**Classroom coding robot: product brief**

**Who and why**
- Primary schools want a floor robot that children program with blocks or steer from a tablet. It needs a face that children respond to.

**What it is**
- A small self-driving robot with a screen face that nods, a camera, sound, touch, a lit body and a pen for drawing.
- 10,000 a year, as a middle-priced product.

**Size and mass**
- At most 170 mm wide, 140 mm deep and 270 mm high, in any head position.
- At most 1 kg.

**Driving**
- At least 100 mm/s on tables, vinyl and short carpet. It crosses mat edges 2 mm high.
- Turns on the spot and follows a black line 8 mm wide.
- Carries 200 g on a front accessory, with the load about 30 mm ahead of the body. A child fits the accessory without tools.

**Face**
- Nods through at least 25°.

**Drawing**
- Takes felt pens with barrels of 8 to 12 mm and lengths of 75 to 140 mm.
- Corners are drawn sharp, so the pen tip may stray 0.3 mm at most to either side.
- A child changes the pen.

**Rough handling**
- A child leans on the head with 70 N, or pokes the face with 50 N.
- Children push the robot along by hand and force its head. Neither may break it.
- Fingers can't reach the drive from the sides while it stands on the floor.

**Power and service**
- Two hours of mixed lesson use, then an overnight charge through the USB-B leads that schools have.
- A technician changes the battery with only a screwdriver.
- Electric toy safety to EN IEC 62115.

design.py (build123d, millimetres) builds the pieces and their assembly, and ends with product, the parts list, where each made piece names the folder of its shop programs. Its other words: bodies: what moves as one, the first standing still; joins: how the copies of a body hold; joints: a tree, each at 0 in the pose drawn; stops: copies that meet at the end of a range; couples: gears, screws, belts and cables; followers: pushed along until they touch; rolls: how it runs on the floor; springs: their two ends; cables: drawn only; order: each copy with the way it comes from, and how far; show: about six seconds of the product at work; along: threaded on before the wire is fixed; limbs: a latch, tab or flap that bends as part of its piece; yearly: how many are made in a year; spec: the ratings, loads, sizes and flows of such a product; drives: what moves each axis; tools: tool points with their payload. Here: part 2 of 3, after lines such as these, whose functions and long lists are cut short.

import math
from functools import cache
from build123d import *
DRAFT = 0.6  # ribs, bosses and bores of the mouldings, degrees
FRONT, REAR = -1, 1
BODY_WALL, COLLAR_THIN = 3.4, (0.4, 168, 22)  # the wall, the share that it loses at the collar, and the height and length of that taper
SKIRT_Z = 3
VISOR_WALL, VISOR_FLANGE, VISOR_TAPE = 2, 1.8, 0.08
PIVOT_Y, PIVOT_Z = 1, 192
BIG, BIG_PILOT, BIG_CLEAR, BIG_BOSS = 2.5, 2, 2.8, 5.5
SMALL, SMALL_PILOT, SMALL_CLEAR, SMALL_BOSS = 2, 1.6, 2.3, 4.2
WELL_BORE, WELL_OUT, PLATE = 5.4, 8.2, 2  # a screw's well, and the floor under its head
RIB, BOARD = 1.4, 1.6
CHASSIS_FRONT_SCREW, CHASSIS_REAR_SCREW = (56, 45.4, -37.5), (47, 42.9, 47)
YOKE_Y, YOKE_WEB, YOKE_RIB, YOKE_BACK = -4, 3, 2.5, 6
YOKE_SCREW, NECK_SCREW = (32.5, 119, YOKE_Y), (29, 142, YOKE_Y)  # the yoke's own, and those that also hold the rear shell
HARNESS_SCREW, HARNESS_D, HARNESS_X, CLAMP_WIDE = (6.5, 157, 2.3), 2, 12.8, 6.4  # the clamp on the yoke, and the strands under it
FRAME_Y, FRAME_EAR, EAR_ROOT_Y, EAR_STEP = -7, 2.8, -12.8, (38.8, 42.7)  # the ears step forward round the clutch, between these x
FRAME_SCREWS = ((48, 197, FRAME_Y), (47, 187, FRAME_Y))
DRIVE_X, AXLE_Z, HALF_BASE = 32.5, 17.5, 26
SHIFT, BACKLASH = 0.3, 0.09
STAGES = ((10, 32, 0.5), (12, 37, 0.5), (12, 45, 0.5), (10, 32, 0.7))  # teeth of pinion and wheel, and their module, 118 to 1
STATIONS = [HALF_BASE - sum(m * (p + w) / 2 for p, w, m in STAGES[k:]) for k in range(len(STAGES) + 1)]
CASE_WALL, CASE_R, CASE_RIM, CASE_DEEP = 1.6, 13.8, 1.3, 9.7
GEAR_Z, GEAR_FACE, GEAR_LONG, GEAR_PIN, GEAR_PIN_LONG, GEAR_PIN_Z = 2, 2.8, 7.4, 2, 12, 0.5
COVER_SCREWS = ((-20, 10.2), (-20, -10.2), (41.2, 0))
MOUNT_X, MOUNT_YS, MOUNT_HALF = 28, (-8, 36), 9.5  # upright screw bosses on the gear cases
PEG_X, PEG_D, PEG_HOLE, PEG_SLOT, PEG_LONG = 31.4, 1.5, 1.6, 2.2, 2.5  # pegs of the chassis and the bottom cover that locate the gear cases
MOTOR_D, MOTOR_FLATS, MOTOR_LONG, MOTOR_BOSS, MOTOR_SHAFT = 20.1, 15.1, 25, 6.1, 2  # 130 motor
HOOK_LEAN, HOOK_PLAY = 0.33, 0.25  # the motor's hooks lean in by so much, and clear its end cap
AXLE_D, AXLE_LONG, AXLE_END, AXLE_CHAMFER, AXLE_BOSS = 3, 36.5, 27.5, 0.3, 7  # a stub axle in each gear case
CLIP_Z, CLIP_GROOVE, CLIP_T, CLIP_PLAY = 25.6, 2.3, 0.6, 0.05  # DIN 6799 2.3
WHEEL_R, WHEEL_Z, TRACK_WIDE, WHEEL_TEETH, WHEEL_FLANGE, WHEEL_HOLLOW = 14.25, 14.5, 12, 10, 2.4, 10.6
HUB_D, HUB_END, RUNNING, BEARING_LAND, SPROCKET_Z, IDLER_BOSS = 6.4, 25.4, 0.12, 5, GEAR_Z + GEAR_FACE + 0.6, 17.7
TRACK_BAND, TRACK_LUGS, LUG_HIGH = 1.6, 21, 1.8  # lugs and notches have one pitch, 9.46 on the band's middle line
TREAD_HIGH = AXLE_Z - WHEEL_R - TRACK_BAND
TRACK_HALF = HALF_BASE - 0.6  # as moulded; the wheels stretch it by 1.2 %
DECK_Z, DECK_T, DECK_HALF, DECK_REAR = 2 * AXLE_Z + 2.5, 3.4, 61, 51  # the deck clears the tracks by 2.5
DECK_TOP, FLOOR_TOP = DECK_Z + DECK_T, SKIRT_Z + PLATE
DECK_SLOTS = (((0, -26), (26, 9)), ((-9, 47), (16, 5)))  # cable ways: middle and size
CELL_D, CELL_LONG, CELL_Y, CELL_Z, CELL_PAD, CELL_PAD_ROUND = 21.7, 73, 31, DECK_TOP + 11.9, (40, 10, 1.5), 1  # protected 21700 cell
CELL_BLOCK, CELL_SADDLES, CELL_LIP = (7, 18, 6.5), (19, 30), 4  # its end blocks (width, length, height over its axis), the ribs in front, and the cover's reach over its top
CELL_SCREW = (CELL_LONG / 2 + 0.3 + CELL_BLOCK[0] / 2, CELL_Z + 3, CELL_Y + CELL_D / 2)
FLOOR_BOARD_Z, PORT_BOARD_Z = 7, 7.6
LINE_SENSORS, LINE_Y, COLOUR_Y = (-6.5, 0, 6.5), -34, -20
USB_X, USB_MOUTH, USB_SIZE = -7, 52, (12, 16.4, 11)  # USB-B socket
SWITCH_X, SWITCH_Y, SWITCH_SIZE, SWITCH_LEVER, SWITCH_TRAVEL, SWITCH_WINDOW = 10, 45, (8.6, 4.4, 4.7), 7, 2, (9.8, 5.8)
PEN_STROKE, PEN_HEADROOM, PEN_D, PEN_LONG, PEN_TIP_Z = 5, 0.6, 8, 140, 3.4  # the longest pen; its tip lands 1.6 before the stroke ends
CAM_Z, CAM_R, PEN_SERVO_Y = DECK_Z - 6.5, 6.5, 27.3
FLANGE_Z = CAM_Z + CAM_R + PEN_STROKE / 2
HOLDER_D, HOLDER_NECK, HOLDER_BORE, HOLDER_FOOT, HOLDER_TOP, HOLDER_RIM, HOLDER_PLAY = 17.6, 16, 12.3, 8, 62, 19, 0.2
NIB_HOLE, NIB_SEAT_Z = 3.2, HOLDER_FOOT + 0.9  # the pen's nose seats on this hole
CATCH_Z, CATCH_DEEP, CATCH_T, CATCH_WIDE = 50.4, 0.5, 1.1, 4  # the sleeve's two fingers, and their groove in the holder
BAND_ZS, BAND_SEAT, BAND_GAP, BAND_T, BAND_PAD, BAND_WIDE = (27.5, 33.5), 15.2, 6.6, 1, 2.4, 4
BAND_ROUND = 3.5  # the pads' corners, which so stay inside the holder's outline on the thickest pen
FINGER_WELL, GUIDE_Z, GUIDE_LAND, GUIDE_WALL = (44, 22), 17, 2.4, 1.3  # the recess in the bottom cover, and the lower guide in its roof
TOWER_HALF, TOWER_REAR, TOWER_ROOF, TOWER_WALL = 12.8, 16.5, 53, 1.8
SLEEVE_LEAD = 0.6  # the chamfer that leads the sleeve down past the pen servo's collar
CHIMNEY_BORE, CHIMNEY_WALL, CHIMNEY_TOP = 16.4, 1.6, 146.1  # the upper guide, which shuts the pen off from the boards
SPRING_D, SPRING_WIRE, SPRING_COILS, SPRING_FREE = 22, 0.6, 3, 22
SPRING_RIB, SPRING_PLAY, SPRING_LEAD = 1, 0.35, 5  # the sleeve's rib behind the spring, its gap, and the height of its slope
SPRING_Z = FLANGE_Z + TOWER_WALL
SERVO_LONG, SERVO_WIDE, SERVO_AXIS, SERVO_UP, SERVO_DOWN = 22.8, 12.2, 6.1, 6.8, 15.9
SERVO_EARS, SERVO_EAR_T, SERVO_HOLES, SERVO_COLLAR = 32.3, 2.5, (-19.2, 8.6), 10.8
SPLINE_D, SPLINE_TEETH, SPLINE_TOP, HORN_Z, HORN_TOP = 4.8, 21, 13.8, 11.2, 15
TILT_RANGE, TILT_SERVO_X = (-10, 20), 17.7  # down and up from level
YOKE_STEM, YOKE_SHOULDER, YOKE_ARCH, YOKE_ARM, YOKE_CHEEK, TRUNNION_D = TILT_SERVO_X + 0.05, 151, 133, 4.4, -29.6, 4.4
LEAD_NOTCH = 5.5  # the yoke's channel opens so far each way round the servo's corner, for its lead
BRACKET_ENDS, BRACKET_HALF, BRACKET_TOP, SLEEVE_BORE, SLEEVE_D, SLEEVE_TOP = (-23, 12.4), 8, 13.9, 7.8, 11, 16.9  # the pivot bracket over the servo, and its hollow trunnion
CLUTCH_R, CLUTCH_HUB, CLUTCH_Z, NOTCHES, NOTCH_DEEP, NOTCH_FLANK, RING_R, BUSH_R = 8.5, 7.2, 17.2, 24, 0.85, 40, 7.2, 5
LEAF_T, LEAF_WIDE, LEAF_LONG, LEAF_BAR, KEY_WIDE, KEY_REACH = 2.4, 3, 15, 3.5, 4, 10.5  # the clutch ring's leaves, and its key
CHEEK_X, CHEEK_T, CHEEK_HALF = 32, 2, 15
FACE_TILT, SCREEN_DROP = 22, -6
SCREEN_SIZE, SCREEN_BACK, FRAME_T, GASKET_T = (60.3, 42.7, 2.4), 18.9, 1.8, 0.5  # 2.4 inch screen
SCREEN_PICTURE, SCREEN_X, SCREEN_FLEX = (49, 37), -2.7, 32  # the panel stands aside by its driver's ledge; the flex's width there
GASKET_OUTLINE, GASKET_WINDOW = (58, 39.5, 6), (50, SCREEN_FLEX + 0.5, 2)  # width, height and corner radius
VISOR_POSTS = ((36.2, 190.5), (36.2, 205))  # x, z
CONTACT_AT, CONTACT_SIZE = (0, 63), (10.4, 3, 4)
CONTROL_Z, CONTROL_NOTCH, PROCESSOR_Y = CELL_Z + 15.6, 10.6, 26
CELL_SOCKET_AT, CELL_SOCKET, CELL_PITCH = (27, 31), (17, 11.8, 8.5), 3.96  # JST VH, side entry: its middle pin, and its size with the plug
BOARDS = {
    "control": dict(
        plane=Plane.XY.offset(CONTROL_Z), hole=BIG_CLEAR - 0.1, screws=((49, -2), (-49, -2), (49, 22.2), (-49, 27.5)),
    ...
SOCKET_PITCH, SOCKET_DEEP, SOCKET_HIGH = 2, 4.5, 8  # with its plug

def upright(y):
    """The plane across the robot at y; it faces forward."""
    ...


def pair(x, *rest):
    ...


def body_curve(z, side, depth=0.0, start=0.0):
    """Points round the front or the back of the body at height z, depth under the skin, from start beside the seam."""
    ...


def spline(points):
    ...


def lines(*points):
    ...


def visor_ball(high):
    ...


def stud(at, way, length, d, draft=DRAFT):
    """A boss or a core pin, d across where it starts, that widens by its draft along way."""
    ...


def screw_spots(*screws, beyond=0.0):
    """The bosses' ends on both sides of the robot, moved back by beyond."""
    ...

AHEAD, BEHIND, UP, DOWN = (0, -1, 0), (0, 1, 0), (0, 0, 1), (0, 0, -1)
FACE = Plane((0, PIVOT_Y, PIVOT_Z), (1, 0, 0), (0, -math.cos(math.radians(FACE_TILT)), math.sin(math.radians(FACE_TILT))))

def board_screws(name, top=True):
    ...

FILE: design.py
def face_slab(back, front):
    return Solid.make_box(200, 200, front - back, Plane(FACE.from_local_coords((-100, -100, back)), FACE.x_dir, FACE.z_dir))


def ear_line():
    """The back of the head frame's ear, seen from above."""
    return [(CHEEK_X, EAR_ROOT_Y + FRAME_EAR), (EAR_STEP[0], EAR_ROOT_Y + FRAME_EAR), (EAR_STEP[1], FRAME_Y + FRAME_EAR), (60, FRAME_Y + FRAME_EAR)]


def make_head_frame():
    front = SCREEN_BACK - GASKET_T
    middle = FACE.from_local_coords((0, SCREEN_DROP, SCREEN_BACK)).Z
    high, outer = SCREEN_SIZE[1] * math.cos(math.radians(FACE_TILT)), CHEEK_X + CHEEK_T
    with BuildPart() as tray:
        with BuildSketch(upright(0)):
            with Locations((0, middle - 0.8)):
                RectangleRounded(2 * outer - 0.6, high + 4, 8)
        extrude(amount=40, taper=1)
        add(face_slab(front - FRAME_T, front + 2), mode=Mode.INTERSECT)
        with BuildSketch(upright(0)):  # window for the screen's flex
            with Locations((0, middle + 6)):
                RectangleRounded(30, 12, 2)
        extrude(amount=40, mode=Mode.SUBTRACT)
    with BuildPart() as cheeks:
        with BuildSketch(Plane.XY.offset(PIVOT_Z)):
            Polygon((CHEEK_X - 0.4, -30), (outer - 0.4, -30), (outer, FRAME_Y), (outer - 0.2, YOKE_BACK + 1), (CHEEK_X + 0.05, YOKE_BACK + 1), align=None)
            mirror(about=Plane.YZ)
        extrude(amount=CHEEK_HALF + 1, both=True)
        with BuildSketch(Plane.YZ):
            Polygon((-30, PIVOT_Z - CHEEK_HALF + 2), (YOKE_BACK + 1, PIVOT_Z - CHEEK_HALF + 2.5), (YOKE_BACK + 1, PIVOT_Z + CHEEK_HALF - 0.5), (-30, PIVOT_Z + CHEEK_HALF), align=None)
        extrude(amount=40, both=True, mode=Mode.INTERSECT)
        add(face_slab(-50, front - FRAME_T / 2), mode=Mode.INTERSECT)
    (x0, z0, _), (x1, z1, _) = FRAME_SCREWS
    with BuildPart() as ears:
        with BuildSketch(upright(EAR_ROOT_Y)):
            Polygon((outer - 1, z1 - 3.7), (x1 + 2.7, z1 - 3.7), (x0 + 3.4, z0 - 3), (x0 + 3.4, z0 + 3.2), (EAR_STEP[0], z0 + 10), (outer - 1, z0 + 10), align=None)
        extrude(amount=EAR_ROOT_Y - FRAME_Y - FRAME_EAR, taper=DRAFT)
        with BuildSketch(Plane.XY.offset(PIVOT_Z)):
            back = ear_line()
            Polygon(*[(x + 1.5 * (x in EAR_STEP), y - FRAME_EAR) for x, y in back], *back[::-1], align=None)
        extrude(amount=20, both=True, mode=Mode.INTERSECT)
        add([stud((x, y, z), BEHIND, FRAME_EAR, SMALL_CLEAR, 0) for x, z, y in FRAME_SCREWS], mode=Mode.SUBTRACT)
    with BuildPart() as posts:  # they back the visor against a finger's push
        add([stud((x, -33, z), BEHIND, 33 + EAR_ROOT_Y, 2.2) for x, z in VISOR_POSTS])
        add(visor_ball(-VISOR_WALL - 0.2), mode=Mode.INTERSECT)
    with BuildPart() as frame:
        add([ears.part, posts.part])
        mirror(about=Plane.YZ)
        add(tray.part)
        add(cheeks.part)
        with BuildSketch(FACE.offset(front)):  # the screen's seat, open at the top, and on the side where its flex folds back
            with Locations((SCREEN_X - 0.7, SCREEN_DROP + 5)):
                Rectangle(SCREEN_SIZE[0] + 1.8, SCREEN_SIZE[1] + 10.4)
        extrude(amount=5, dir=AHEAD, mode=Mode.SUBTRACT)
        for side, radius in ((1, RING_R), (-1, BUSH_R)):  # forks for the pivots, with a lead-in
            with BuildSketch(Plane.YZ.offset(side * (CHEEK_X + CHEEK_T / 2))):
                with Locations((PIVOT_Y, PIVOT_Z)):
                    Circle(radius + 0.05)
                    Polygon((0, -radius - 0.05), (9, -radius - 0.4), (9, radius + 0.4), (0, radius + 0.05), align=None)
                    if side > 0:
                        Rectangle(2 * KEY_REACH + 0.6, KEY_WIDE + 0.1)
            extrude(amount=CHEEK_T / 2 + 0.6, both=True, mode=Mode.SUBTRACT)
    return frame.part


def make_screen():
    with BuildPart() as screen:
        with BuildSketch():
            RectangleRounded(*SCREEN_SIZE[:2], 1)
        extrude(amount=SCREEN_SIZE[2])
        with BuildSketch(Plane.XY.offset(SCREEN_SIZE[2])):  # active area
            with Locations((-SCREEN_X, 0)):
                Rectangle(*SCREEN_PICTURE)
        extrude(amount=-0.15, mode=Mode.SUBTRACT)
    return screen.part


def gasket_corners():
    """A C that is open under the screen's flex: x, y and radius of each corner."""
    (wide, high, outer), (inside, gap, inner) = GASKET_OUTLINE, GASKET_WINDOW
    upper = ((wide / 2, high / 2, outer), (-wide / 2 + 3, high / 2, 1), (-wide / 2 + 3, gap / 2, 1), (inside / 2, gap / 2, inner))
    return [(x, s * y, r) for s in (1, -1) for x, y, r in upper[::s]]


def make_screen_gasket():
    """Foam tape, sticky on both faces: it carries the screen, and is not squeezed."""
    with BuildPart() as gasket:
        with BuildSketch() as shape:
            Polygon(*[(x, y) for x, y, _ in gasket_corners()], align=None)
            for x, y, radius in gasket_corners():
                fillet(shape.vertices().sort_by_distance((x, y, 0))[0], radius)
        extrude(amount=-GASKET_T)
    return gasket.part


# Head tilt


def make_yoke():
    (low_x, low_z, _), (high_x, _, _) = YOKE_SCREW, NECK_SCREW
    top, bottom = PIVOT_Z + SERVO_AXIS + 0.25, PIVOT_Z + SERVO_AXIS - SERVO_LONG - 0.25
    back, arch, edge = TILT_SERVO_X - SERVO_DOWN - 0.4, YOKE_ARCH, WELL_OUT / 2 + YOKE_RIB + 0.3
    def outline(rib):
        foot = [(12 - rib / 2, arch + rib), (low_x - edge + rib, low_z - edge + rib), (low_x + edge - rib, low_z - edge + rib), (low_x + edge - rib, low_z + 3),
                (high_x + edge - rib, NECK_SCREW[1] - 2), (high_x + edge - rib, YOKE_SHOULDER - rib), (YOKE_STEM - rib, YOKE_SHOULDER - rib)]
        fork = [(YOKE_STEM, bottom), (back, bottom), (back, top), (YOKE_STEM, top), (YOKE_STEM, top + YOKE_ARM)]
        if rib:
            fork = [(YOKE_STEM - rib, bottom - YOKE_ARM), (back - rib, bottom - YOKE_ARM),
                    (back - rib, top - LEAD_NOTCH), (back + LEAD_NOTCH, top - LEAD_NOTCH), (back + LEAD_NOTCH, top + YOKE_ARM - rib)]
        wing = [(-YOKE_STEM, top + YOKE_ARM - rib), (YOKE_CHEEK + rib, PIVOT_Z + 7 - rib), (YOKE_CHEEK + rib, PIVOT_Z - 7 + rib), (-YOKE_STEM + rib, bottom + rib)]
        return foot + fork + wing + [(-x, z) for x, z in foot[::-1]]
    with BuildPart() as yoke:
        with BuildSketch(Plane((0, YOKE_Y, 0), (-1, 0, 0), BEHIND)):
            Polygon(*[(-x, z) for x, z in outline(0)[::-1]], align=None)
        extrude(amount=YOKE_BACK - YOKE_Y, taper=DRAFT)
        with BuildSketch(upright(YOKE_BACK)):
            Polygon(*outline(YOKE_RIB), align=None)
        extrude(amount=YOKE_BACK - YOKE_Y - YOKE_WEB, taper=DRAFT, mode=Mode.SUBTRACT)
        with BuildSketch(upright(YOKE_Y)):  # it straddles the pen's chimney
            with Locations((0, CHIMNEY_TOP + 0.6 - 15)):
                RectangleRounded(CHIMNEY_BORE + 2.4, 30, 1)
        extrude(amount=YOKE_Y - YOKE_BACK, taper=-DRAFT, mode=Mode.SUBTRACT)
        add([stud(at, AHEAD, HARNESS_SCREW[2] - YOKE_Y - 1, SMALL_BOSS) for at in screw_spots(HARNESS_SCREW)])
        add([stud(at, AHEAD, 5.2, SMALL_PILOT + 0.08, -DRAFT) for at in screw_spots(HARNESS_SCREW)], mode=Mode.SUBTRACT)
        add([stud(at, BEHIND, YOKE_WEB, BIG_CLEAR, 0) for at in screw_spots(YOKE_SCREW, NECK_SCREW)], mode=Mode.SUBTRACT)
        add([stud((TILT_SERVO_X + 1, PIVOT_Y, PIVOT_Z + u), (-1, 0, 0), 7.5, SMALL_PILOT, 0) for u in SERVO_HOLES], mode=Mode.SUBTRACT)
        add(stud((YOKE_CHEEK + 1, PIVOT_Y, PIVOT_Z), (-1, 0, 0), 7.4, TRUNNION_D, 0))
        chamfer(yoke.faces().filter_by(Axis.X).filter_by(lambda f: f.area < TRUNNION_D**2).sort_by(Axis.X)[0].edges(), 0.5)
    return yoke.part


def make_pivot_bracket():
    """A bridge over the tilt servo, on the same two screws. Its hollow trunnion carries the head, so that the servo's shaft takes only torque."""
    (low, high), foot = BRACKET_ENDS, SERVO_EAR_T + PLATE
    middle, half = SERVO_AXIS - SERVO_LONG / 2, SERVO_WIDE / 2 + 0.2
    with BuildPart() as bracket:
        with BuildSketch(Plane.XY.offset(SERVO_EAR_T)):
            with Locations(((low + high) / 2, 0)):
                RectangleRounded(high - low, 2 * BRACKET_HALF, 1)
        extrude(amount=BRACKET_TOP - SERVO_EAR_T, taper=DRAFT)
        with BuildSketch(Plane.XY.offset(SERVO_EAR_T)):
            with Locations((middle, 0)):
                Rectangle(SERVO_LONG + 0.4, 2 * half)
        extrude(amount=SERVO_COLLAR + 0.5 - SERVO_EAR_T, taper=DRAFT, mode=Mode.SUBTRACT)
        with BuildSketch(Plane.XY.offset(foot)):  # open over the feet, for the screws
            with Locations(*[(middle + s * (SERVO_LONG / 2 + 4.9), 0) for s in (1, -1)]):
                Rectangle(10, 2 * half - 1)
        extrude(amount=BRACKET_TOP - foot, taper=-DRAFT, mode=Mode.SUBTRACT)
        add(stud((0, 0, BRACKET_TOP), UP, SLEEVE_TOP - BRACKET_TOP, SLEEVE_D, 0))
        chamfer(bracket.faces().sort_by(Axis.Z)[-1].edges(), 0.3)
        add(stud((0, 0, SLEEVE_TOP), DOWN, SLEEVE_TOP - SERVO_COLLAR, SLEEVE_BORE), mode=Mode.SUBTRACT)
        add([stud((x, 0, SERVO_EAR_T), UP, PLATE, SMALL + 0.1, 0) for x in SERVO_HOLES], mode=Mode.SUBTRACT)
    return bracket.part


def spline_profile(play):
    radii = (SPLINE_D / 2 + play, SPLINE_D / 2 - 0.22 + play)
    return Face(Wire.make_polygon([Vector(radii[k % 2], 0).rotate(Axis.Z, 180 * k / SPLINE_TEETH) for k in range(2 * SPLINE_TEETH)]))


def spline_socket():
    """What a horn leaves free for the servo's spline and its M2 screw."""
    return Solid.extrude(Pos(0, 0, HORN_Z) * spline_profile(0.02), (0, 0, SPLINE_TOP - HORN_Z)).fuse(stud((0, 0, HORN_Z), UP, 6, SMALL_CLEAR - 0.1, 0))


def make_servo_case():
    middle = SERVO_AXIS - SERVO_LONG / 2
    with BuildPart() as case:
        with BuildSketch(Plane.XY.offset(-SERVO_DOWN)):
            with Locations((middle, 0)):
                RectangleRounded(SERVO_LONG, SERVO_WIDE, 0.6)
        extrude(amount=SERVO_DOWN + SERVO_UP)
        with BuildSketch():
            with Locations((middle, 0)):
                RectangleRounded(SERVO_EARS, SERVO_WIDE, 1)
            with Locations(*[(x, 0) for x in SERVO_HOLES]):
                Circle(SMALL / 2 + 0.05, mode=Mode.SUBTRACT)
        extrude(amount=SERVO_EAR_T)
        with BuildSketch(Plane.XY.offset(SERVO_UP)):
            Circle(5.8)
            with Locations((-6.6, 0)):
                Circle(2.8)
        extrude(amount=SERVO_COLLAR - SERVO_UP)
        with Locations((0, 0, SERVO_COLLAR)):
            Hole(SPLINE_D / 2 + 0.04, 4)
    return case.part


def make_servo_output():
    with BuildPart() as output:
        with BuildSketch(Plane.XY.offset(SERVO_COLLAR - 4)):
            Circle(SPLINE_D / 2)
        extrude(amount=HORN_Z - SERVO_COLLAR + 4)
        with BuildSketch(Plane.XY.offset(HORN_Z)):
            add(spline_profile(0))
        extrude(amount=SPLINE_TOP - HORN_Z)
        with Locations((0, 0, SPLINE_TOP)):
            Hole(SMALL / 2, 5)
    return output.part


def notch_profile(side, apex, deep=3.0):
    """A V that opens outward along x from apex."""
    spread = deep / math.tan(math.radians(NOTCH_FLANK))
    return [(side * apex, 0), (side * (apex + deep), -side * spread), (side * (apex + deep), side * spread)]


def make_clutch():
    """A hub on the servo's spline, which passes through the bracket's trunnion, and a disc with notches all round."""
    with BuildPart() as clutch:
        add(stud((0, 0, HORN_Z), UP, CLUTCH_Z - HORN_Z, CLUTCH_HUB))
        with BuildSketch(Plane.XY.offset(CLUTCH_Z)):
            Circle(CLUTCH_R)
            with PolarLocations(0, NOTCHES):
                Polygon(*notch_profile(1, CLUTCH_R - NOTCH_DEEP, NOTCH_DEEP), align=None, mode=Mode.SUBTRACT)
        extrude(amount=LEAF_WIDE)
        add(stud((0, 0, HORN_TOP), UP, CLUTCH_Z + LEAF_WIDE - HORN_TOP, SMALL_BOSS + 0.2), mode=Mode.SUBTRACT)
        add(spline_socket(), mode=Mode.SUBTRACT)
    return clutch.part


def make_clutch_ring():
    """Keyed in the head frame, it turns on the bracket's trunnion. Two leaves of 7.4 N/mm hold their noses in the clutch's notches; lifted by 0.7, at 28 MPa, they let go at 0.11 N m.
    They drop nearly slack into the next notch, so they don't creep, and one nod against the neck's stops clicks the head home again."""
    inner, tail, base = CLUTCH_R + 0.2, LEAF_LONG + LEAF_BAR, BRACKET_TOP + 0.15
    with BuildSketch() as noses:
        for side in (1, -1):
            Polygon(*notch_profile(side, CLUTCH_R - NOTCH_DEEP - 0.05), align=None)
        Rectangle(2 * (inner + 0.5), 3.4, mode=Mode.INTERSECT)
        Rectangle(2 * (CLUTCH_R - NOTCH_DEEP + 0.2), 3.4, mode=Mode.SUBTRACT)
    with BuildPart() as ring_part:
        with BuildSketch(Plane.XY.offset(base)):
            Circle(RING_R)
            with Locations((0, (KEY_REACH - tail) / 2)):
                Rectangle(KEY_WIDE, KEY_REACH + tail)
            Circle(SLEEVE_D / 2 + 0.1, mode=Mode.SUBTRACT)
        extrude(amount=SLEEVE_TOP - base)
        with BuildSketch(Plane.XY.offset(SLEEVE_TOP)):
            with Locations((0, -LEAF_LONG - LEAF_BAR / 2)):
                Rectangle(KEY_WIDE, LEAF_BAR)
        extrude(amount=CLUTCH_Z - SLEEVE_TOP)
        with BuildSketch(Plane.XY.offset(CLUTCH_Z)):
            with Locations((0, (2 - tail) / 2)):
                RectangleRounded(2 * (inner + LEAF_T), tail + 2, 1)
            RectangleRounded(2 * inner, 2 * LEAF_LONG, 1, mode=Mode.SUBTRACT)
            add(noses.sketch)
        extrude(amount=LEAF_WIDE)
    return ring_part.part


def make_pivot_bush():
    shoulder = CHEEK_X + YOKE_CHEEK - 0.35
    with BuildPart() as bush:
        with BuildSketch(Plane.XZ):
            bore = TRUNNION_D / 2 + RUNNING / 2
            Polygon((bore + 0.4, 0), (BUSH_R + 1.5, 0), (BUSH_R + 1.5, shoulder), (BUSH_R, shoulder), (BUSH_R, shoulder + 2.6), (BUSH_R - 0.4, shoulder + 3), (bore, shoulder + 3), (bore, 0.4), align=None)
        revolve(axis=Axis.Z)
    return bush.part


# Track drive


def gear_face(stage, pinion):
    """Involute teeth at 20 degrees. A pinion is shifted out and has a tooth on x; a wheel is shifted in and has a gap on -x."""
    teeth, module = STAGES[stage][not pinion], STAGES[stage][2]
    shift, pitch, pressure = SHIFT if pinion else -SHIFT, module * teeth / 2, math.radians(20)
    base, root, tip = pitch * math.cos(pressure), pitch + module * (shift - 1.25), pitch + module * (shift + (0.85 if pinion else 1))
    def flank(radius, centre, side):
        roll = math.acos(min(base / radius, 1))
        half = (module * (math.pi / 2 + 2 * shift * math.tan(pressure)) - BACKLASH / 2) / (2 * pitch) + math.tan(pressure) - pressure - math.tan(roll) + roll
        return Vector(radius * math.cos(centre + side * half), radius * math.sin(centre + side * half))
    start, edges = max(root, base), []
    radii = (start, 0.55 * start + 0.45 * tip, tip)
    for k in range(teeth):
        centre, following = (2 * math.pi * (n + (teeth + 1) / 2 * (not pinion)) / teeth for n in (k, k + 1))
        rising, falling = [flank(r, centre, -1) for r in radii], [flank(r, centre, 1) for r in radii[::-1]]
        gap = [flank(root, centre, 1), flank(root, following, -1)] if root < base else []
        edges += [Edge.make_three_point_arc(*rising), *lines(rising[-1], falling[0]), Edge.make_three_point_arc(*falling), *lines(falling[-1], *gap, flank(start, following, -1))]
    return Face(Wire(edges))


def make_motor_pinion():
    with BuildPart() as pinion:
        with BuildSketch():
            add(gear_face(0, True))
            Circle(MOTOR_SHAFT / 2 - 0.01, mode=Mode.SUBTRACT)
        extrude(amount=GEAR_FACE + 0.8)
    return pinion.part


def make_gear(stage):
    """The wheel of one stage with the pinion of the next."""
    _, teeth, module = STAGES[stage]
    with BuildPart() as gear:
        with BuildSketch():
            add(gear_face(stage, False))
        extrude(amount=GEAR_FACE)
        with BuildSketch():
            Circle(module * teeth / 2 - 2.1)
            Circle(2.6, mode=Mode.SUBTRACT)
        extrude(amount=GEAR_FACE / 2, mode=Mode.SUBTRACT)
        with BuildSketch(Plane.XY.offset(GEAR_FACE)):
            add(gear_face(stage + 1, True))
        extrude(amount=GEAR_LONG - GEAR_FACE)
        Hole(GEAR_PIN / 2 + RUNNING / 2)
    return gear.part


def case_outline():
    with BuildSketch() as outline:
        SlotCenterToCenter(2 * HALF_BASE, 2 * CASE_R)
        with Locations(COVER_SCREWS[-1]):
            SlotCenterPoint((-1.5, 0), (0, 0), SMALL_BOSS + 0.8)
    return outline.sketch

def make_gear_case():
    motor, flat = STATIONS[0], MOTOR_FLATS / 2
    with BuildPart() as cradle:
        with Locations((motor, 0, 0)):
            Cone(MOTOR_D / 2 + 1.6, MOTOR_D / 2 + 1.7, 8, align=(Align.CENTER, Align.CENTER, Align.MAX))
            Cone(MOTOR_D / 2 + 0.15, MOTOR_D / 2 + 0.05, 8, align=(Align.CENTER, Align.CENTER, Align.MAX), mode=Mode.SUBTRACT)
        with BuildSketch(Plane.XY.offset(-8)):
            with Locations((motor, 0)):
                Rectangle(30, 6)
            with Locations((motor, 12), (motor, -12)):
                Rectangle(30, 2 * (12 - flat + 0.5))
        extrude(amount=8, taper=DRAFT, mode=Mode.SUBTRACT)
    with BuildPart() as hooks:  # two arms lie on the motor's flats and snap behind its end cap
        with BuildSketch(Plane.YZ.offset(motor)):
            Polygon((flat + HOOK_LEAN, 0), (flat + 0.03, -MOTOR_LONG - HOOK_PLAY), (flat - 0.7, -MOTOR_LONG - HOOK_PLAY), (flat - 0.7, -MOTOR_LONG - 0.7), (flat + 0.3, -MOTOR_LONG - 2.2), (flat + 1.3, -MOTOR_LONG - 2.2), (flat + 2, 0), align=None)
        extrude(amount=4, both=True)
        with BuildSketch():
            with Locations((motor, 0)):
                Rectangle(6, 30)
        extrude(amount=-30, taper=DRAFT, mode=Mode.INTERSECT)
        mirror(about=Plane.XZ)
    with BuildPart() as case:
        with BuildSketch():
            add(case_outline())
        extrude(amount=CASE_DEEP, taper=DRAFT)
        with BuildSketch(Plane.XY.offset(CASE_WALL)):
            SlotCenterToCenter(2 * HALF_BASE, 2 * (CASE_R - CASE_RIM - 0.2))
        extrude(amount=CASE_DEEP, taper=-DRAFT, mode=Mode.SUBTRACT)
        add([stud((x, y, CASE_DEEP), DOWN, CASE_DEEP - 1, SMALL_BOSS + 0.2, 2 * DRAFT) for x, y in COVER_SCREWS[:2]])
        add([stud((x, 0, GEAR_Z - 0.1), DOWN, 1, 4.4) for x in STATIONS[1:-1]])
        add([stud((HALF_BASE, 0, SPROCKET_Z - 0.15), DOWN, 5, 5.4, 2 * DRAFT), stud((HALF_BASE, 0, -AXLE_BOSS), UP, AXLE_BOSS, HUB_D)])
        add([cradle.part, hooks.part])
        with BuildSketch():  # upright bosses for the chassis and the bottom cover
            with Locations(*[(y, 0) for y in MOUNT_YS]):
                Rectangle(BIG_BOSS, 2 * MOUNT_HALF)
        extrude(amount=-(DRIVE_X - MOUNT_X + BIG_BOSS / 2), taper=DRAFT)
        add([stud((y, 0, MOUNT_X - DRIVE_X), way, CASE_R, BIG_PILOT - 0.12) for y in MOUNT_YS for way in (AHEAD, BEHIND)], mode=Mode.SUBTRACT)
        for way in (AHEAD, BEHIND):  # the rear peg places the case, and the front one, in a slot, only points it
            with BuildSketch(Plane((0, way[1] * (MOUNT_HALF - PEG_LONG - 0.4), PEG_X - DRIVE_X), (1, 0, 0), way)):
                with Locations((MOUNT_YS[0], 0)):
                    SlotOverall(PEG_SLOT, PEG_HOLE)
                with Locations((MOUNT_YS[1], 0)):
                    Circle(PEG_HOLE / 2)
            extrude(amount=CASE_R, mode=Mode.SUBTRACT)
        with BuildSketch():
            with Locations((motor, 0)):
                Circle(MOTOR_BOSS / 2 + 0.05)
                with GridLocations(0, 2 * (flat + HOOK_LEAN - 1), 1, 2):  # windows under the hooks
                    Rectangle(6, 2)
        extrude(amount=CASE_DEEP, mode=Mode.SUBTRACT)
        add([stud((x, 0, GEAR_PIN_Z), UP, GEAR_Z, GEAR_PIN + 0.02, 0) for x in STATIONS[1:-1]], mode=Mode.SUBTRACT)
        add(stud((HALF_BASE, 0, -AXLE_BOSS), UP, AXLE_BOSS + CASE_DEEP, AXLE_D + RUNNING / 2, 0), mode=Mode.SUBTRACT)
        add([stud((x, y, CASE_DEEP), DOWN, CASE_DEEP - CASE_WALL, SMALL_PILOT + 0.08, -DRAFT) for x, y in COVER_SCREWS], mode=Mode.SUBTRACT)
    return case.part


def make_gear_cover():
    top = CASE_DEEP + CASE_WALL
    with BuildPart() as gussets:  # inside the idler's rim
        with BuildSketch(Plane.XY.offset(top)):
            with Locations((-HALF_BASE, 0)):
                Rectangle(2 * WHEEL_HOLLOW, RIB)
                Rectangle(RIB, 2 * WHEEL_HOLLOW)
        extrude(amount=IDLER_BOSS - top, taper=DRAFT)
        with Locations((-HALF_BASE, 0, top)):
            Cone(WHEEL_HOLLOW - 1, 3, IDLER_BOSS - top - 0.3, align=(Align.CENTER, Align.CENTER, Align.MIN), mode=Mode.INTERSECT)
    with BuildPart() as cover:
        with BuildSketch(Plane.XY.offset(CASE_DEEP)):
            add(case_outline())
        extrude(amount=CASE_WALL)
        add([stud((x, 0, GEAR_Z + GEAR_LONG + 0.1), UP, 3.8, 4.2, -DRAFT) for x in STATIONS[1:-1]])
        add(stud((-HALF_BASE, 0, IDLER_BOSS), DOWN, IDLER_BOSS - top, 7))
        add(gussets.part)
        with BuildSketch(Plane.XY.offset(CASE_DEEP - 1)):
            with Locations((HALF_BASE, 0)):
                Circle(CASE_R - CASE_RIM - 0.3)
            with Locations(*COVER_SCREWS):
                Circle(SMALL_CLEAR / 2)
            with Locations((-HALF_BASE, 0)):
                Circle(AXLE_D / 2 - 0.01)
        extrude(amount=12, mode=Mode.SUBTRACT)
        add([stud((x, 0, GEAR_PIN_Z + GEAR_PIN_LONG + 0.05), DOWN, 4, GEAR_PIN + 0.02, 0) for x in STATIONS[1:-1]], mode=Mode.SUBTRACT)
    return cover.part


def make_motor():
    with BuildPart() as motor:
        with BuildSketch():
            Circle(MOTOR_D / 2)
            Rectangle(MOTOR_D + 1, MOTOR_FLATS, mode=Mode.INTERSECT)
        extrude(amount=-MOTOR_LONG)
        add(stud((0, 0, 0), UP, 1.6, MOTOR_BOSS, 0))
        add(stud((0, 0, -MOTOR_LONG), DOWN, 1.4, 10, 0))
        with BuildSketch(Plane.XY.offset(-MOTOR_LONG - 1.4)):  # encoder board, with its socket and two Hall sensors
            RectangleRounded(MOTOR_D - 0.5, 12.6, 2)
        extrude(amount=-1.2)
        with Locations((-7.4, 0, -MOTOR_LONG - 4.3)):
            Box(4, 9, 3.4)
        with Locations((5.2, 3.6, -MOTOR_LONG - 3.8), (5.2, -3.6, -MOTOR_LONG - 3.8)):
            Box(1.5, 3, 2.4)
        Hole(MOTOR_SHAFT / 2 + 0.02)
    return motor.part


def make_motor_rotor():
    with BuildPart() as rotor:
        add(stud((0, 0, 9), DOWN, MOTOR_LONG + 14, MOTOR_SHAFT, 0))
        with BuildSketch(Plane.XY.offset(GEAR_Z)):
            Polygon(*[Vector(MOTOR_SHAFT / 2 + (0.03, -0.06)[k % 2], 0).rotate(Axis.Z, 15 * k) for k in range(24)], align=None)
        extrude(amount=GEAR_FACE)
        add(stud((0, 0, -MOTOR_LONG - 2.7), DOWN, 2.8, 8.6, 0))  # the encoder's ring magnet
    return rotor.part


def drum():
    """A track wheel's rim: notches for the two rows of lugs, with a flange left between them."""
    row = (TRACK_WIDE - WHEEL_FLANGE) / 2
    with BuildPart() as rim:
        with BuildSketch(Plane.XY.offset(WHEEL_Z + TRACK_WIDE / 2)):
            Circle(WHEEL_R)
        extrude(amount=TRACK_WIDE / 2, both=True, taper=DRAFT)
        for z, way in ((WHEEL_Z, 1), (WHEEL_Z + TRACK_WIDE, -1)):
            with BuildSketch(Plane.XY.offset(z)):
                with PolarLocations(WHEEL_R, WHEEL_TEETH):
                    Polygon((-LUG_HIGH - 0.35, -1.45), (0.5, -2.75), (0.5, 2.75), (-LUG_HIGH - 0.35, 1.45), align=None)
            extrude(amount=way * row, taper=DRAFT, mode=Mode.SUBTRACT)
    return rim.part


def make_sprocket():
    """Its gear's teeth bear 17 MPa at the drive's peak, and 56 when a child leans on the robot and shoves it."""
    start, web = SPROCKET_Z, WHEEL_Z + 1.8
    with BuildPart() as wheel:
        add(drum())
        add(stud((0, 0, web), UP, TRACK_WIDE, 2 * WHEEL_HOLLOW - 0.3), mode=Mode.SUBTRACT)
        with BuildSketch(Plane.XY.offset(start)):
            add(gear_face(-1, False))
        extrude(amount=WHEEL_Z - start)
        add(stud((0, 0, WHEEL_Z - 1.6), UP, 1.6, STAGES[-1][2] * (STAGES[-1][1] + 2) + 0.1, 8))  # a collar behind the teeth
        add(stud((0, 0, WHEEL_Z), DOWN, WHEEL_Z - start, 16.4), mode=Mode.SUBTRACT)
        add([stud((0, 0, start), UP, WHEEL_Z - start, HUB_D, 2 * DRAFT), stud((0, 0, HUB_END), DOWN, HUB_END - web, HUB_D, 2 * DRAFT)])
        with BuildSketch(Plane.XY.offset(web)):
            with PolarLocations((WHEEL_HOLLOW + HUB_D / 2) / 2, 5, start_angle=18):
                Rectangle(WHEEL_HOLLOW - HUB_D / 2 + 1.2, RIB)
        extrude(amount=7, taper=DRAFT)
        Hole(AXLE_D / 2 + RUNNING / 2)
        add([stud((0, 0, WHEEL_Z + 1 + way[2] * BEARING_LAND / 2), way, 12, AXLE_D + RUNNING) for way in (UP, DOWN)], mode=Mode.SUBTRACT)
    return wheel.part


def make_idler():
    web = IDLER_BOSS + 1.4
    with BuildPart() as wheel:
        add(drum())
        add([stud((0, 0, web + 1.8), UP, 9, 2 * WHEEL_HOLLOW - 0.2), stud((0, 0, web), DOWN, 9, 2 * WHEEL_HOLLOW - 0.2)], mode=Mode.SUBTRACT)
        add([stud((0, 0, IDLER_BOSS + 0.1), UP, 2, HUB_D), stud((0, 0, HUB_END), DOWN, HUB_END - web - 1, HUB_D)])
        Hole(AXLE_D / 2 + RUNNING / 2)
    return wheel.part


def along_track(share):
    """A place on the track's inner face, from the back of the sprocket once round, measured along the band's middle line; its x points outward."""
    arc, run = math.pi * (WHEEL_R + TRACK_BAND / 2), 2 * TRACK_HALF
    lap, s = divmod(share * 2 * (arc + run) + arc / 2, arc + run)
    turn = math.pi * (min(s / arc, 1) - 0.5)
    return Rot(0, 0, 180 * lap) * Location((TRACK_HALF + WHEEL_R * math.cos(turn) - max(s - arc, 0), WHEEL_R * math.sin(turn)), math.degrees(turn))


def make_track():
    row = (TRACK_WIDE - WHEEL_FLANGE) / 2 - 0.3
    with BuildPart() as track:
        with BuildSketch():
            SlotCenterToCenter(2 * TRACK_HALF, 2 * (WHEEL_R + TRACK_BAND))
            SlotCenterToCenter(2 * TRACK_HALF, 2 * WHEEL_R, mode=Mode.SUBTRACT)
            with Locations(*[along_track(k / (2 * TRACK_LUGS)) for k in range(2 * TRACK_LUGS)]):
                Polygon((1, -1.7), (TRACK_BAND + TREAD_HIGH, -1.1), (TRACK_BAND + TREAD_HIGH, 1.1), (1, 1.7), align=None)
        extrude(amount=TRACK_WIDE / 2, both=True)
        for z in (-TRACK_WIDE / 2, TRACK_WIDE / 2 - row):
            with BuildSketch(Plane.XY.offset(z)):
                with Locations(*[along_track(k / TRACK_LUGS) for k in range(TRACK_LUGS)]):
                    Polygon((-LUG_HIGH, -0.9), (0.5, -2), (0.5, 2), (-LUG_HIGH, 0.9), align=None)
            extrude(amount=row)
    return track.part


def make_axle():
    groove = AXLE_LONG / 2 - AXLE_END + CLIP_Z
    with BuildPart() as axle:
        Cylinder(AXLE_D / 2, AXLE_LONG)
        chamfer(axle.edges().filter_by(GeomType.CIRCLE), AXLE_CHAMFER)
        for z in (groove, -groove - CLIP_T - CLIP_PLAY):
            with BuildSketch(Plane.XY.offset(z)):
                Circle(AXLE_D)
                Circle(CLIP_GROOVE / 2, mode=Mode.SUBTRACT)
            extrude(amount=CLIP_T + CLIP_PLAY, mode=Mode.SUBTRACT)
    return axle.part


def make_clip():
    with BuildPart() as clip:
        with BuildSketch():
            Circle(3)
            Circle(CLIP_GROOVE / 2, mode=Mode.SUBTRACT)
            Polygon((0, -0.95), (3, -1.3), (3, 1.3), (0, 0.95), align=None, mode=Mode.SUBTRACT)
        extrude(amount=CLIP_T)
    return clip.part


def idler_pin_profile():
    r, long = AXLE_D / 2, CLIP_Z - CASE_DEEP - 0.2
    return [(0, -long), (r - 0.3, -long), (r, -long + 0.5), (r, 0), (2.8, 0), (2.8, 0.9), (2.5, 1.2), (0, 1.2)]


def make_idler_pin():
    """Its shank is knurled where the gear cover grips it."""
    with BuildPart() as pin:
        with BuildSketch(Plane.XZ):
            Polygon(*idler_pin_profile(), align=None)
        revolve(axis=Axis.Z)
    return pin.part


def make_gear_pin():
    """It lies captive in blind seats of the gear case and its cover."""
    with BuildPart() as pin:
        Cylinder(GEAR_PIN / 2, GEAR_PIN_LONG, align=(Align.CENTER, Align.CENTER, Align.MIN))
        chamfer(pin.edges().filter_by(GeomType.CIRCLE), 0.2)
    return pin.part


# Chassis

MOUNTS = [at for y in MOUNT_YS for at in pair(MOUNT_X, y)]
TOWER_MIDDLE, TOWER_LONG = (TOWER_REAR - TOWER_HALF) / 2, TOWER_REAR + TOWER_HALF


def pegs(z, way):
    """The four pegs that locate the gear cases, each with a lead-in."""
    with BuildPart() as peg:
        Cylinder(PEG_D / 2, PEG_LONG, align=(Align.CENTER, Align.CENTER, Align.MIN))
        chamfer(peg.edges().filter_by(GeomType.CIRCLE).sort_by(Axis.Z)[-1], 0.3)
    return [Plane(at, z_dir=way) * peg.part for y in MOUNT_YS for at in pair(PEG_X, y, z)]


def cell_cradle():
    """Two hollow blocks at the cell's ends and four ribs in front of it; it slides out to the back."""
    (x, z, back), (wide, long, over) = CELL_SCREW, CELL_BLOCK
    top, boss = CELL_Z + over, 8.5
    with BuildPart() as cradle:
        with BuildSketch(Plane.XY.offset(DECK_TOP)):
            with Locations(*[at for rib in CELL_SADDLES for at in pair(rib, CELL_Y - CELL_D / 2 - 1.5)]):
                Rectangle(RIB + 0.4, 15)
        extrude(amount=CELL_Z + 2 - DECK_TOP, taper=DRAFT)
        with BuildSketch(Plane.YZ):
            with Locations((CELL_Y, CELL_Z)):
                Circle(CELL_D / 2 + 0.15)
                Rectangle(CELL_D + 0.3, CELL_D, align=(Align.CENTER, Align.MIN))
        extrude(amount=CELL_LONG / 2, both=True, mode=Mode.SUBTRACT)
        with BuildSketch(Plane.XY.offset(DECK_TOP)):
            with Locations(*pair(x, back + 0.05 - long / 2)):
                RectangleRounded(wide, long, 0.6)
        extrude(amount=top - DECK_TOP, taper=DRAFT)
        with BuildSketch(Plane.XY.offset(top)):
            with Locations(*pair(x, back - (long + boss - 1.8) / 2)):
                RectangleRounded(wide - 3.4, long - boss - 1.8, 0.6)
        extrude(amount=DECK_TOP - top, taper=DRAFT, mode=Mode.SUBTRACT)
        add([stud(at, AHEAD, boss - 1, BIG_PILOT, 0) for at in screw_spots(CELL_SCREW, beyond=0.2)], mode=Mode.SUBTRACT)
    return cradle.part


def make_chassis():
    (front_x, front_z, front), (rear_x, rear_z, rear) = CHASSIS_FRONT_SCREW, CHASSIS_REAR_SCREW
    foot = AXLE_Z + MOUNT_HALF
    with BuildPart() as chassis:
        with BuildSketch(Plane.XY.offset(DECK_Z)):
            right = ((DECK_HALF, front), (DECK_HALF, rear - 10), (rear_x + 5, rear), (30, rear), (26, DECK_REAR))
            Polygon(*right, *[(-x, y) for x, y in right[::-1]], align=None)
            for middle, size in DECK_SLOTS:
                with Locations(middle):
                    SlotOverall(*size, mode=Mode.SUBTRACT)
        extrude(amount=DECK_T)
        with BuildSketch(Plane.XY.offset(DECK_Z)):  # ribs underneath
            with Locations((0, front + 2), (0, -17)):
                Rectangle(2 * DRIVE_X + 10, RIB + 0.2)
            with Locations(*pair(DRIVE_X + 5, (front + rear) / 2)):
                Rectangle(RIB + 0.2, rear - front - 2.4)
        extrude(amount=-(DECK_Z - AXLE_Z - CASE_R - 0.3), taper=DRAFT)
        with BuildSketch(Plane.XY.offset(DECK_Z)):  # lugs for the pen servo
            with Locations(*[(-u, PEN_SERVO_Y - SERVO_EAR_T - 3 + 0.08) for u in SERVO_HOLES]):
                Rectangle(4.5, 6)
        extrude(amount=-(DECK_Z - CAM_Z + 2.6), taper=DRAFT)
        add([stud((-u, PEN_SERVO_Y, CAM_Z), AHEAD, 9, SMALL_PILOT, 0) for u in SERVO_HOLES], mode=Mode.SUBTRACT)
        with BuildSketch(Plane.XY.offset(DECK_TOP)):  # pen tower
            with Locations((0, TOWER_MIDDLE)):
                RectangleRounded(2 * (TOWER_HALF + TOWER_WALL), TOWER_LONG + 2 * TOWER_WALL, 3)
        extrude(amount=TOWER_ROOF + PLATE - DECK_TOP, taper=DRAFT)
        with BuildSketch(Plane.XY.offset(DECK_Z)):
            with Locations((0, TOWER_MIDDLE)):
                RectangleRounded(2 * TOWER_HALF, TOWER_LONG, 1.2)
        extrude(amount=TOWER_ROOF - DECK_Z, taper=DRAFT, mode=Mode.SUBTRACT)
        add(stud((0, 0, TOWER_ROOF), UP, CHIMNEY_TOP - TOWER_ROOF, CHIMNEY_BORE + 2 * CHIMNEY_WALL, -DRAFT))
        add([stud((0, 0, TOWER_ROOF), UP, CHIMNEY_TOP - CHIMNEY_WALL - TOWER_ROOF, CHIMNEY_BORE, -DRAFT), stud((0, 0, TOWER_ROOF), UP, 0.8, CHIMNEY_BORE + 1.4, -45)], mode=Mode.SUBTRACT)
        add([stud((x, y, foot), UP, DECK_Z - foot, WELL_OUT + 0.4) for x, y in MOUNTS])
        add([stud((x, y, foot + PLATE), UP, DECK_TOP - foot - PLATE, WELL_BORE) for x, y in MOUNTS], mode=Mode.SUBTRACT)
        add([stud((x, y, foot), UP, PLATE, BIG_CLEAR, 0) for x, y in MOUNTS], mode=Mode.SUBTRACT)
        add(pegs(foot, DOWN))
        add(cell_cradle())
        with BuildSketch(Plane.XY.offset(DECK_Z)):  # the blocks are cored from below, under their screws
            with Locations(*pair(CELL_SCREW[0], CELL_SCREW[2] - 4.2)):
                Rectangle(CELL_BLOCK[0] - 3.4, 5.2)
        extrude(amount=CELL_SCREW[1] - 3 - DECK_Z, taper=DRAFT, mode=Mode.SUBTRACT)
        posts = board_screws("control", top=False)
        add([stud(at, DOWN, CONTROL_Z - DECK_TOP, BIG_BOSS + 0.2) for at in posts])
        add([stud(at, DOWN, 8, BIG_PILOT, 0) for at in posts], mode=Mode.SUBTRACT)
        add([stud(at - Vector(0, 0, 8), DOWN, CONTROL_Z - DECK_Z - 8, 3) for at in posts], mode=Mode.SUBTRACT)
        with BuildSketch(Plane.XY.offset(DECK_TOP)):  # tabs for the front shell
            with Locations(*pair(front_x + 0.5, front + PLATE / 2)):
                Rectangle(9, PLATE)
            with Locations(*pair(DECK_HALF - PLATE / 2, (front + rear - 10) / 2)):  # and a rim along each side
                Rectangle(PLATE, rear - 10 - front)
        extrude(amount=front_z + 3.5 - DECK_TOP, taper=DRAFT)
        add([stud(at, BEHIND, PLATE, BIG_CLEAR, 0) for at in screw_spots(CHASSIS_FRONT_SCREW)], mode=Mode.SUBTRACT)
        with BuildSketch(Plane.XY.offset(DECK_TOP)):  # bosses for the rear shell
            with Locations(*pair(rear_x, rear - 4.5)):
                Rectangle(BIG_BOSS, 9)
        extrude(amount=rear_z + BIG_BOSS / 2 - DECK_TOP, taper=DRAFT)
        add([stud(at, AHEAD, 7.5, BIG_PILOT, 0) for at in screw_spots(CHASSIS_REAR_SCREW)], mode=Mode.SUBTRACT)
    return chassis.part


def make_bottom_cover():
    front, back = (body_curve(SKIRT_Z, side, BODY_WALL + 0.5, 1) for side in (FRONT, REAR))
    seat, collar, bore = AXLE_Z - MOUNT_HALF, FLANGE_Z - PEN_STROKE, HOLDER_D + HOLDER_PLAY
    pillars = board_screws("floor", top=False) + board_screws("port", top=False)
    windows = [((x, LINE_Y), (5, 4.6)) for x in LINE_SENSORS] + [((0, COLOUR_Y), (6, 7.6))]
    with BuildPart() as cover:
        with BuildSketch(Plane.XY.offset(SKIRT_Z)):
            add(Pos(0, 0, -SKIRT_Z) * Face(Wire([spline(front), *lines(front[-1], back[-1]), spline(back[::-1]), *lines(back[0], front[0])])))
            with Locations(*pair(DRIVE_X + 24.6, 0)):  # room for the tracks and their gear cases
                RectangleRounded(50, 2 * HALF_BASE + 28, 3, mode=Mode.SUBTRACT)
            Rectangle(106, 120, mode=Mode.INTERSECT)
        extrude(amount=PLATE)
        add([stud((x, y, seat), DOWN, seat - FLOOR_TOP, WELL_OUT + 0.4) for x, y in MOUNTS])
        add([stud((x, y, seat - PLATE), DOWN, 4, WELL_BORE) for x, y in MOUNTS], mode=Mode.SUBTRACT)
        add([stud((x, y, seat), DOWN, PLATE, BIG_CLEAR, 0) for x, y in MOUNTS], mode=Mode.SUBTRACT)
        add(pegs(seat, UP))
        add([stud(at, DOWN, at.Z - FLOOR_TOP, SMALL_BOSS + 0.4) for at in pillars])
        add([stud(at, DOWN, at.Z, SMALL_PILOT, 0) for at in pillars], mode=Mode.SUBTRACT)
        with BuildSketch(Plane.XY.offset(FLOOR_TOP)):  # ribs from the finger well to the sides
            with Locations(*pair((FINGER_WELL[0] / 2 + MOUNT_X) / 2, 0)):
                Rectangle(MOUNT_X - FINGER_WELL[0] / 2, RIB + 0.2)
            with Locations(*pair(MOUNT_X, (MOUNT_YS[0] + MOUNT_YS[1]) / 2)):
                Rectangle(RIB + 0.2, MOUNT_YS[1] - MOUNT_YS[0] - WELL_OUT - 3)
        extrude(amount=7, taper=DRAFT)
        with BuildSketch(Plane.XY.offset(FLOOR_TOP)):  # the well in which two fingers grip the pen holder
            SlotOverall(*[size + 3.2 for size in FINGER_WELL])
        extrude(amount=GUIDE_Z + PLATE - FLOOR_TOP, taper=DRAFT)
        with BuildSketch(Plane.XY.offset(SKIRT_Z)):
            SlotOverall(*FINGER_WELL)
        extrude(amount=GUIDE_Z - SKIRT_Z, taper=DRAFT, mode=Mode.SUBTRACT)
        add(stud((0, 0, collar), DOWN, collar - GUIDE_Z - PLATE, bore + 0.3 + 2 * GUIDE_WALL))
        with BuildSketch(Plane.XZ):  # the guide: a lead-in, a land, and a tube up to the sleeve's lower stop
            Polygon((0, GUIDE_Z), (bore / 2 + 0.8, GUIDE_Z), (bore / 2, GUIDE_Z + 0.8), (bore / 2, GUIDE_Z + GUIDE_LAND), (bore / 2 + 0.18, collar), (0, collar), align=None)
        revolve(axis=Axis.Z, mode=Mode.SUBTRACT)
        with BuildSketch(Plane.XY.offset(FLOOR_TOP)):  # hoods round the floor sensors
            for middle, (wide, long) in windows:
                with Locations(middle):
                    Rectangle(wide + 3, long + 2.2)
        extrude(amount=FLOOR_BOARD_Z - FLOOR_TOP - 0.6)
        with BuildSketch(Plane.XY.offset(SKIRT_Z)):
            for middle, size in windows:
                with Locations(middle):
                    RectangleRounded(*size, 0.6)
        extrude(amount=5, taper=2, mode=Mode.SUBTRACT)
    return cover.part


def make_pen_sleeve():
    """A cup for the spring; the cam bears on its underside. Its two fingers catch in the holder's groove, and let go at 9 N."""
    hole, barb = HOLDER_NECK / 2 + 0.25, HOLDER_NECK / 2 - CATCH_DEEP + 0.05
    nose, top = SPRING_D / 2 + SPRING_PLAY, TOWER_ROOF - PEN_HEADROOM
    with BuildPart() as fingers:
        with BuildSketch(Plane.XZ):
            Polygon((hole, SPRING_Z), (hole + CATCH_T, SPRING_Z), (hole + CATCH_T - 0.1, CATCH_Z + 0.6), (hole - 0.1, CATCH_Z + 0.6), (barb, CATCH_Z), (barb, CATCH_Z - 0.3), (hole - 0.1, CATCH_Z - 1.2), align=None)
        revolve(axis=Axis.Z)
        with BuildSketch(Plane.XY.offset(SPRING_Z)):
            Rectangle(SPRING_D, CATCH_WIDE)
        extrude(amount=TOWER_ROOF - SPRING_Z, taper=DRAFT, mode=Mode.INTERSECT)
    with BuildPart() as sleeve:
        with BuildSketch(Plane.XY.offset(FLANGE_Z)):
            with Locations((0, TOWER_MIDDLE)):
                RectangleRounded(2 * TOWER_HALF - 0.5, TOWER_LONG - 0.5, 1.4)
        extrude(amount=top - FLANGE_Z, taper=DRAFT)
        chamfer(sleeve.faces().sort_by(Axis.Z)[0].edges(), SLEEVE_LEAD)
        with BuildSketch(Plane.XY.offset(SPRING_Z)) as cup:
            with Locations((0, TOWER_MIDDLE)):
                RectangleRounded(2 * TOWER_HALF - 2.9, TOWER_LONG - 2.9, 0.5)
            with Locations((0, nose)):  # a rib and the other three walls centre the spring, clear of the holder's way
                Rectangle(SPRING_RIB, TOWER_REAR - nose, align=(Align.CENTER, Align.MIN), mode=Mode.SUBTRACT)
            fillet(cup.vertices().filter_by(lambda v: abs(v.X) < SPRING_RIB), 0.4)
        extrude(amount=12, taper=-DRAFT, mode=Mode.SUBTRACT)
        with BuildSketch(Plane.YZ):  # the spring slides down the rib's slope
            Polygon((nose, top - SPRING_LEAD), (TOWER_REAR - 1.5, top), (nose, top), align=None)
        extrude(amount=2 * SPRING_RIB, both=True, mode=Mode.SUBTRACT)
        add(stud((0, 0, FLANGE_Z), UP, SPRING_Z - FLANGE_Z, 2 * hole, 0), mode=Mode.SUBTRACT)
        add(fingers.part)
    return sleeve.part


def band_seat(d, gap):
    """A circle between two flats."""
    with BuildSketch() as seat:
        Circle(d / 2)
        Rectangle(gap, d + 1, mode=Mode.INTERSECT)
    return seat.sketch


def make_pen_holder():
    """It takes barrels of 8 to 12 and pens of 75 to 140. The pen is pushed in, out of the robot, until its nose seats: that sets the tip.
    Guided at its foot and at its top, 39 apart, it holds the tip within 0.2 each way."""
    r, neck, bore, nib = HOLDER_D / 2, HOLDER_NECK / 2, HOLDER_BORE / 2, NIB_HOLE / 2
    cone, groove = NIB_SEAT_Z + bore - nib, neck - CATCH_DEEP
    with BuildPart() as slots:  # the bands pass through the wall here, at right angles to each other
        for k, z in enumerate(BAND_ZS):
            with BuildSketch(Plane.XZ):
                Polygon((bore - 1, z), (r + 1, z - 0.25), (r + 1, z + BAND_WIDE + 0.25), (bore - 1, z + BAND_WIDE), align=None)
            revolve(axis=Axis.Z)
            with BuildSketch(Plane.XY.offset(z - 0.5)):
                add(band_seat(BAND_SEAT, BAND_GAP), rotation=90 * k)
            extrude(amount=BAND_WIDE + 1, mode=Mode.SUBTRACT)
    with BuildPart() as holder:
        with BuildSketch(Plane.XZ):
            Polygon((nib, HOLDER_FOOT), (HOLDER_RIM / 2, HOLDER_FOOT + 0.3), (HOLDER_RIM / 2, HOLDER_FOOT + 1.6), (nib + 3, HOLDER_FOOT + 1.9), (r, cone + 0.7), (r, FLANGE_Z - 0.1), (neck, FLANGE_Z),
                    (neck, CATCH_Z - 1.2), (groove, CATCH_Z - 0.4), (groove, CATCH_Z), (neck, CATCH_Z + CATCH_DEEP), (neck, HOLDER_TOP - 1.2), (neck - 0.5, HOLDER_TOP),
                    (bore + (HOLDER_TOP - cone) * math.tan(math.radians(DRAFT)), HOLDER_TOP), (bore, cone), (nib, NIB_SEAT_Z), align=None)
        revolve(axis=Axis.Z)
        add(slots.part, mode=Mode.SUBTRACT)
    return holder.part


def make_pen_band():
    """Stretched round the holder, its two pads press on the barrel. Both bands hold an 8 mm pen with 2.7 N, a 12 mm one with 12; it writes with 0.45 N."""
    with BuildPart() as band:
        with BuildSketch() as outline:
            add(band_seat(BAND_SEAT - 0.4 + 2 * BAND_T, BAND_GAP + 2 * BAND_PAD))
            fillet(outline.vertices(), BAND_ROUND)
            add(band_seat(BAND_SEAT - 0.4, BAND_GAP), mode=Mode.SUBTRACT)
        extrude(amount=BAND_WIDE)
    return band.part


def make_pen_cam():
    with BuildPart() as cam:
        with BuildSketch(Plane.XY.offset(HORN_Z)):
            with Locations((0, -PEN_STROKE / 2)):
                Circle(CAM_R)
        extrude(amount=HORN_TOP - HORN_Z)
        add(spline_socket(), mode=Mode.SUBTRACT)
    return cam.part


def make_pen_spring():
    with BuildPart() as spring:
        with BuildSketch():
            Circle(SPRING_D / 2)
            Circle(SPRING_D / 2 - SPRING_WIRE, mode=Mode.SUBTRACT)
        extrude(amount=TOWER_ROOF - SPRING_Z)
    return spring.part


def make_pen():
    with BuildPart() as pen:
        with BuildSketch(Plane.XZ):
            Polygon((0, 0), (0.5, 0), (1.2, 2), (1.2, 4), (NIB_HOLE / 2, NIB_SEAT_Z - PEN_TIP_Z), (PEN_D / 2, 14.5), (PEN_D / 2, PEN_LONG - 1), (PEN_D / 2 - 1, PEN_LONG), (0, PEN_LONG), align=None)
        revolve(axis=Axis.Z)
    return pen.part


def make_cell():
    with BuildPart() as cell:
        Cylinder(CELL_D / 2, CELL_LONG)
        fillet(cell.edges().filter_by(GeomType.CIRCLE), 1)
    return cell.part


def make_cell_pad():
    with BuildPart() as pad:
        with BuildSketch():
            RectangleRounded(*CELL_PAD[:2], CELL_PAD_ROUND)
        extrude(amount=CELL_PAD[2])
    return pad.part


def make_cell_cover():
    """It goes on from the back and reaches over the cell's top, so the cell can be changed once the rear shell is off."""
    r, (x, z, _), (wide, _, over) = CELL_D / 2, CELL_SCREW, CELL_BLOCK
    with BuildPart() as cover:
        with BuildSketch(Plane.YZ):
            with BuildLine():
                for radius in (r, r + PLATE):
                    Line((radius, -over), (radius, 0))
                    CenterArc((0, 0), radius, 0, 90)
                    Line((0, radius), (-CELL_LIP, radius + 0.1))
                Line((r, -over), (r + PLATE, -over))
                Line((-CELL_LIP, r + 0.1), (-CELL_LIP, r + PLATE + 0.1))
            make_face()
        extrude(amount=CELL_LONG / 2 + 0.1, both=True)
        with BuildSketch(upright(-CELL_LIP)):
            Rectangle(CELL_LONG, 60)
        extrude(amount=-20, taper=DRAFT, mode=Mode.INTERSECT)
        with BuildSketch(upright(r)):  # ears
            with Locations(*pair(x - 1, 0)):
                RectangleRounded(wide + 2, 2 * over, 1)
            with Locations(*pair(x, z - CELL_Z)):
                Circle(BIG_CLEAR / 2, mode=Mode.SUBTRACT)
        extrude(amount=-PLATE)
    return cover.part


# Boards and what stands on them


def make_board(name):
    board = BOARDS[name]
    with BuildPart() as bare:
        with BuildSketch() as shape:
            Polygon(*board["outline"], align=None)
            fillet(shape.vertices(), 1)
            with Locations(*board["screws"]):
                Circle(board["hole"] / 2, mode=Mode.SUBTRACT)
            for x, y, d in board.get("pegs", ()):
                with Locations((x, y)):
                    Circle(d / 2, mode=Mode.SUBTRACT)
            if "slot" in board:
                with Locations(board["slot"][0]):
                    SlotOverall(*board["slot"][1], mode=Mode.SUBTRACT)
        extrude(amount=BOARD)
    return bare.part


@cache
def make_socket(ways):
    # A JST PH header and the plug of its lead, as one piece
    wide = (ways - 1) * SOCKET_PITCH + 3.9
    with BuildPart() as socket:
        Box(wide, SOCKET_DEEP, 6, align=(Align.CENTER, Align.CENTER, Align.MIN))
        Box(wide - 1, SOCKET_DEEP - 1, SOCKET_HIGH, align=(Align.CENTER, Align.CENTER, Align.MIN))
        with Locations((0, -SOCKET_DEEP / 2, 4.5)):  # key
            Box(wide - 3.4, 0.8, 3, mode=Mode.SUBTRACT)
    return socket.part


def make_cell_socket():
    # A JST VH side-entry header and the plug of the cell's lead, as one piece
    long, wide, high = CELL_SOCKET
    with BuildPart() as socket:
        with Locations((long / 2 + 1, 0, high / 2)):
            Box(long - 2, wide, high)
        with Locations((0.7, 0, 2.5)):
            with GridLocations(0, 3.96, 1, 3):
                Box(2.6, 1.14, 5)
        with Locations((long / 2 + 2, 0, high)):  # latch
            Box(9, 4, 2.4)
    return socket.part


def make_usb_socket():
    wide, long, high = USB_SIZE
    with BuildPart() as socket:
        Box(wide, long, high, align=(Align.CENTER, Align.MAX, Align.MIN))
        with BuildSketch(upright(0)):  # USB-B receptacle, 8.45 x 7.78
            with Locations((0, high / 2)):
                Polygon((-4.22, -3.89), (4.22, -3.89), (4.22, 2.5), (2.8, 3.89), (-2.8, 3.89), (-4.22, 2.5), align=None)
                Rectangle(5.6, 3.2, mode=Mode.SUBTRACT)
        extrude(amount=8.9, mode=Mode.SUBTRACT)
    return socket.part


def make_switch_body():
    with BuildPart() as body:
        Box(*SWITCH_SIZE, align=(Align.CENTER, Align.CENTER, Align.MIN))
        with Locations((0, 0, SWITCH_SIZE[2] / 2)):
            Box(4 + SWITCH_TRAVEL, 2.1, 2.9, mode=Mode.SUBTRACT)
            Box(2.1 + SWITCH_TRAVEL, 5, 2.1, align=(Align.CENTER, Align.MIN, Align.CENTER), mode=Mode.SUBTRACT)
    return body.part


def make_switch_lever():
    with BuildPart() as lever:
        with Locations((SWITCH_TRAVEL / 2, 0, SWITCH_SIZE[2] / 2)):
            Box(4, 2, 2.8)
            Box(2, SWITCH_SIZE[1] / 2 + SWITCH_LEVER, 2, align=(Align.CENTER, Align.MIN, Align.CENTER))
    return lever.part


def make_contacts():
    with BuildPart() as block:
        Box(*CONTACT_SIZE, align=(Align.CENTER, Align.CENTER, Align.MIN))
        with Locations((0, 0, CONTACT_SIZE[2] + 0.75)):
            with GridLocations(2.54, 0, 4, 1):
                Cylinder(0.5, 1.5)
    return block.part


def make_screw(d, long, head, high):
    """A pan-head screw with a cross recess."""
    with BuildPart() as screw:
        with BuildSketch(Plane.XZ):
            Polygon((0, -long), (0.3 * d, -long), (d / 2, -long + 0.5 * d), (d / 2, 0), (head / 2, 0), (head / 2, 0.6 * high), (0.35 * head, high), (0, high), align=None)
        revolve(axis=Axis.Z)
        with BuildSketch(Plane.XY.offset(high)):
            Rectangle(0.55 * head, 0.2 * d)
            Rectangle(0.2 * d, 0.55 * head)
        extrude(amount=-0.6 * high, mode=Mode.SUBTRACT)
    return screw.part


# Where the pieces stand

SIDES = {"left": 1, "right": -1}
DRIVES = [Plane((side * DRIVE_X, 0, AXLE_Z), (0, 1, 0), (side, 0, 0)).location for side in SIDES.values()]
PEN_SERVO = Plane((0, PEN_SERVO_Y, CAM_Z), (-1, 0, 0), AHEAD).location
TILT_SERVO = Plane((TILT_SERVO_X, PIVOT_Y, PIVOT_Z), UP, (1, 0, 0)).location
SERVOS = (PEN_SERVO, TILT_SERVO)
PORT_TOP = PORT_BOARD_Z + BOARD
SOCKETS = {(name, ref): (ways, board["plane"].location * Pos(x, y, BOARD * (side > 0)) * Rot(0, 0, turn) * Rot(0, 90 - 90 * side, 0))
           for name, board in BOARDS.items() for ref, ways, x, y, turn, side in board["sockets"]}


def facing(at, way):
    return Plane(at, x_dir=(0, 1, 0) if way[0] else (1, 0, 0), z_dir=way).location


def sockets_of(ways):
    return [key for key, (count, _) in SOCKETS.items() if count == ways]


def socket_name(key):
    return f"Socket {SOCKETS[key][0]}-way-{sockets_of(SOCKETS[key][0]).index(key) + 1}"


if __name__ == "__main__":
    small, ear, big, long = make_screw(SMALL, 6, 3.8, 1.66), make_screw(SMALL, 8, 3.8, 1.66), make_screw(BIG, 8, 4.8, 2.07), make_screw(BIG, 10, 4.8, 2.07)
    short, bridge = make_screw(SMALL, 5, 3.8, 1.66), make_screw(SMALL, 10, 3.8, 1.66)

    case, cover, motor, rotor, pinion = make_gear_case(), make_gear_cover(), make_motor(), make_motor_rotor(), make_motor_pinion()
    gears, sprocket, idler, track = [make_gear(stage) for stage in range(3)], make_sprocket(), make_idler(), make_track()
    assembly = Compound(children=[
        Location() * make_chassis(),  # Chassis-1
        Location() * make_bottom_cover(),  # Bottom cover-1
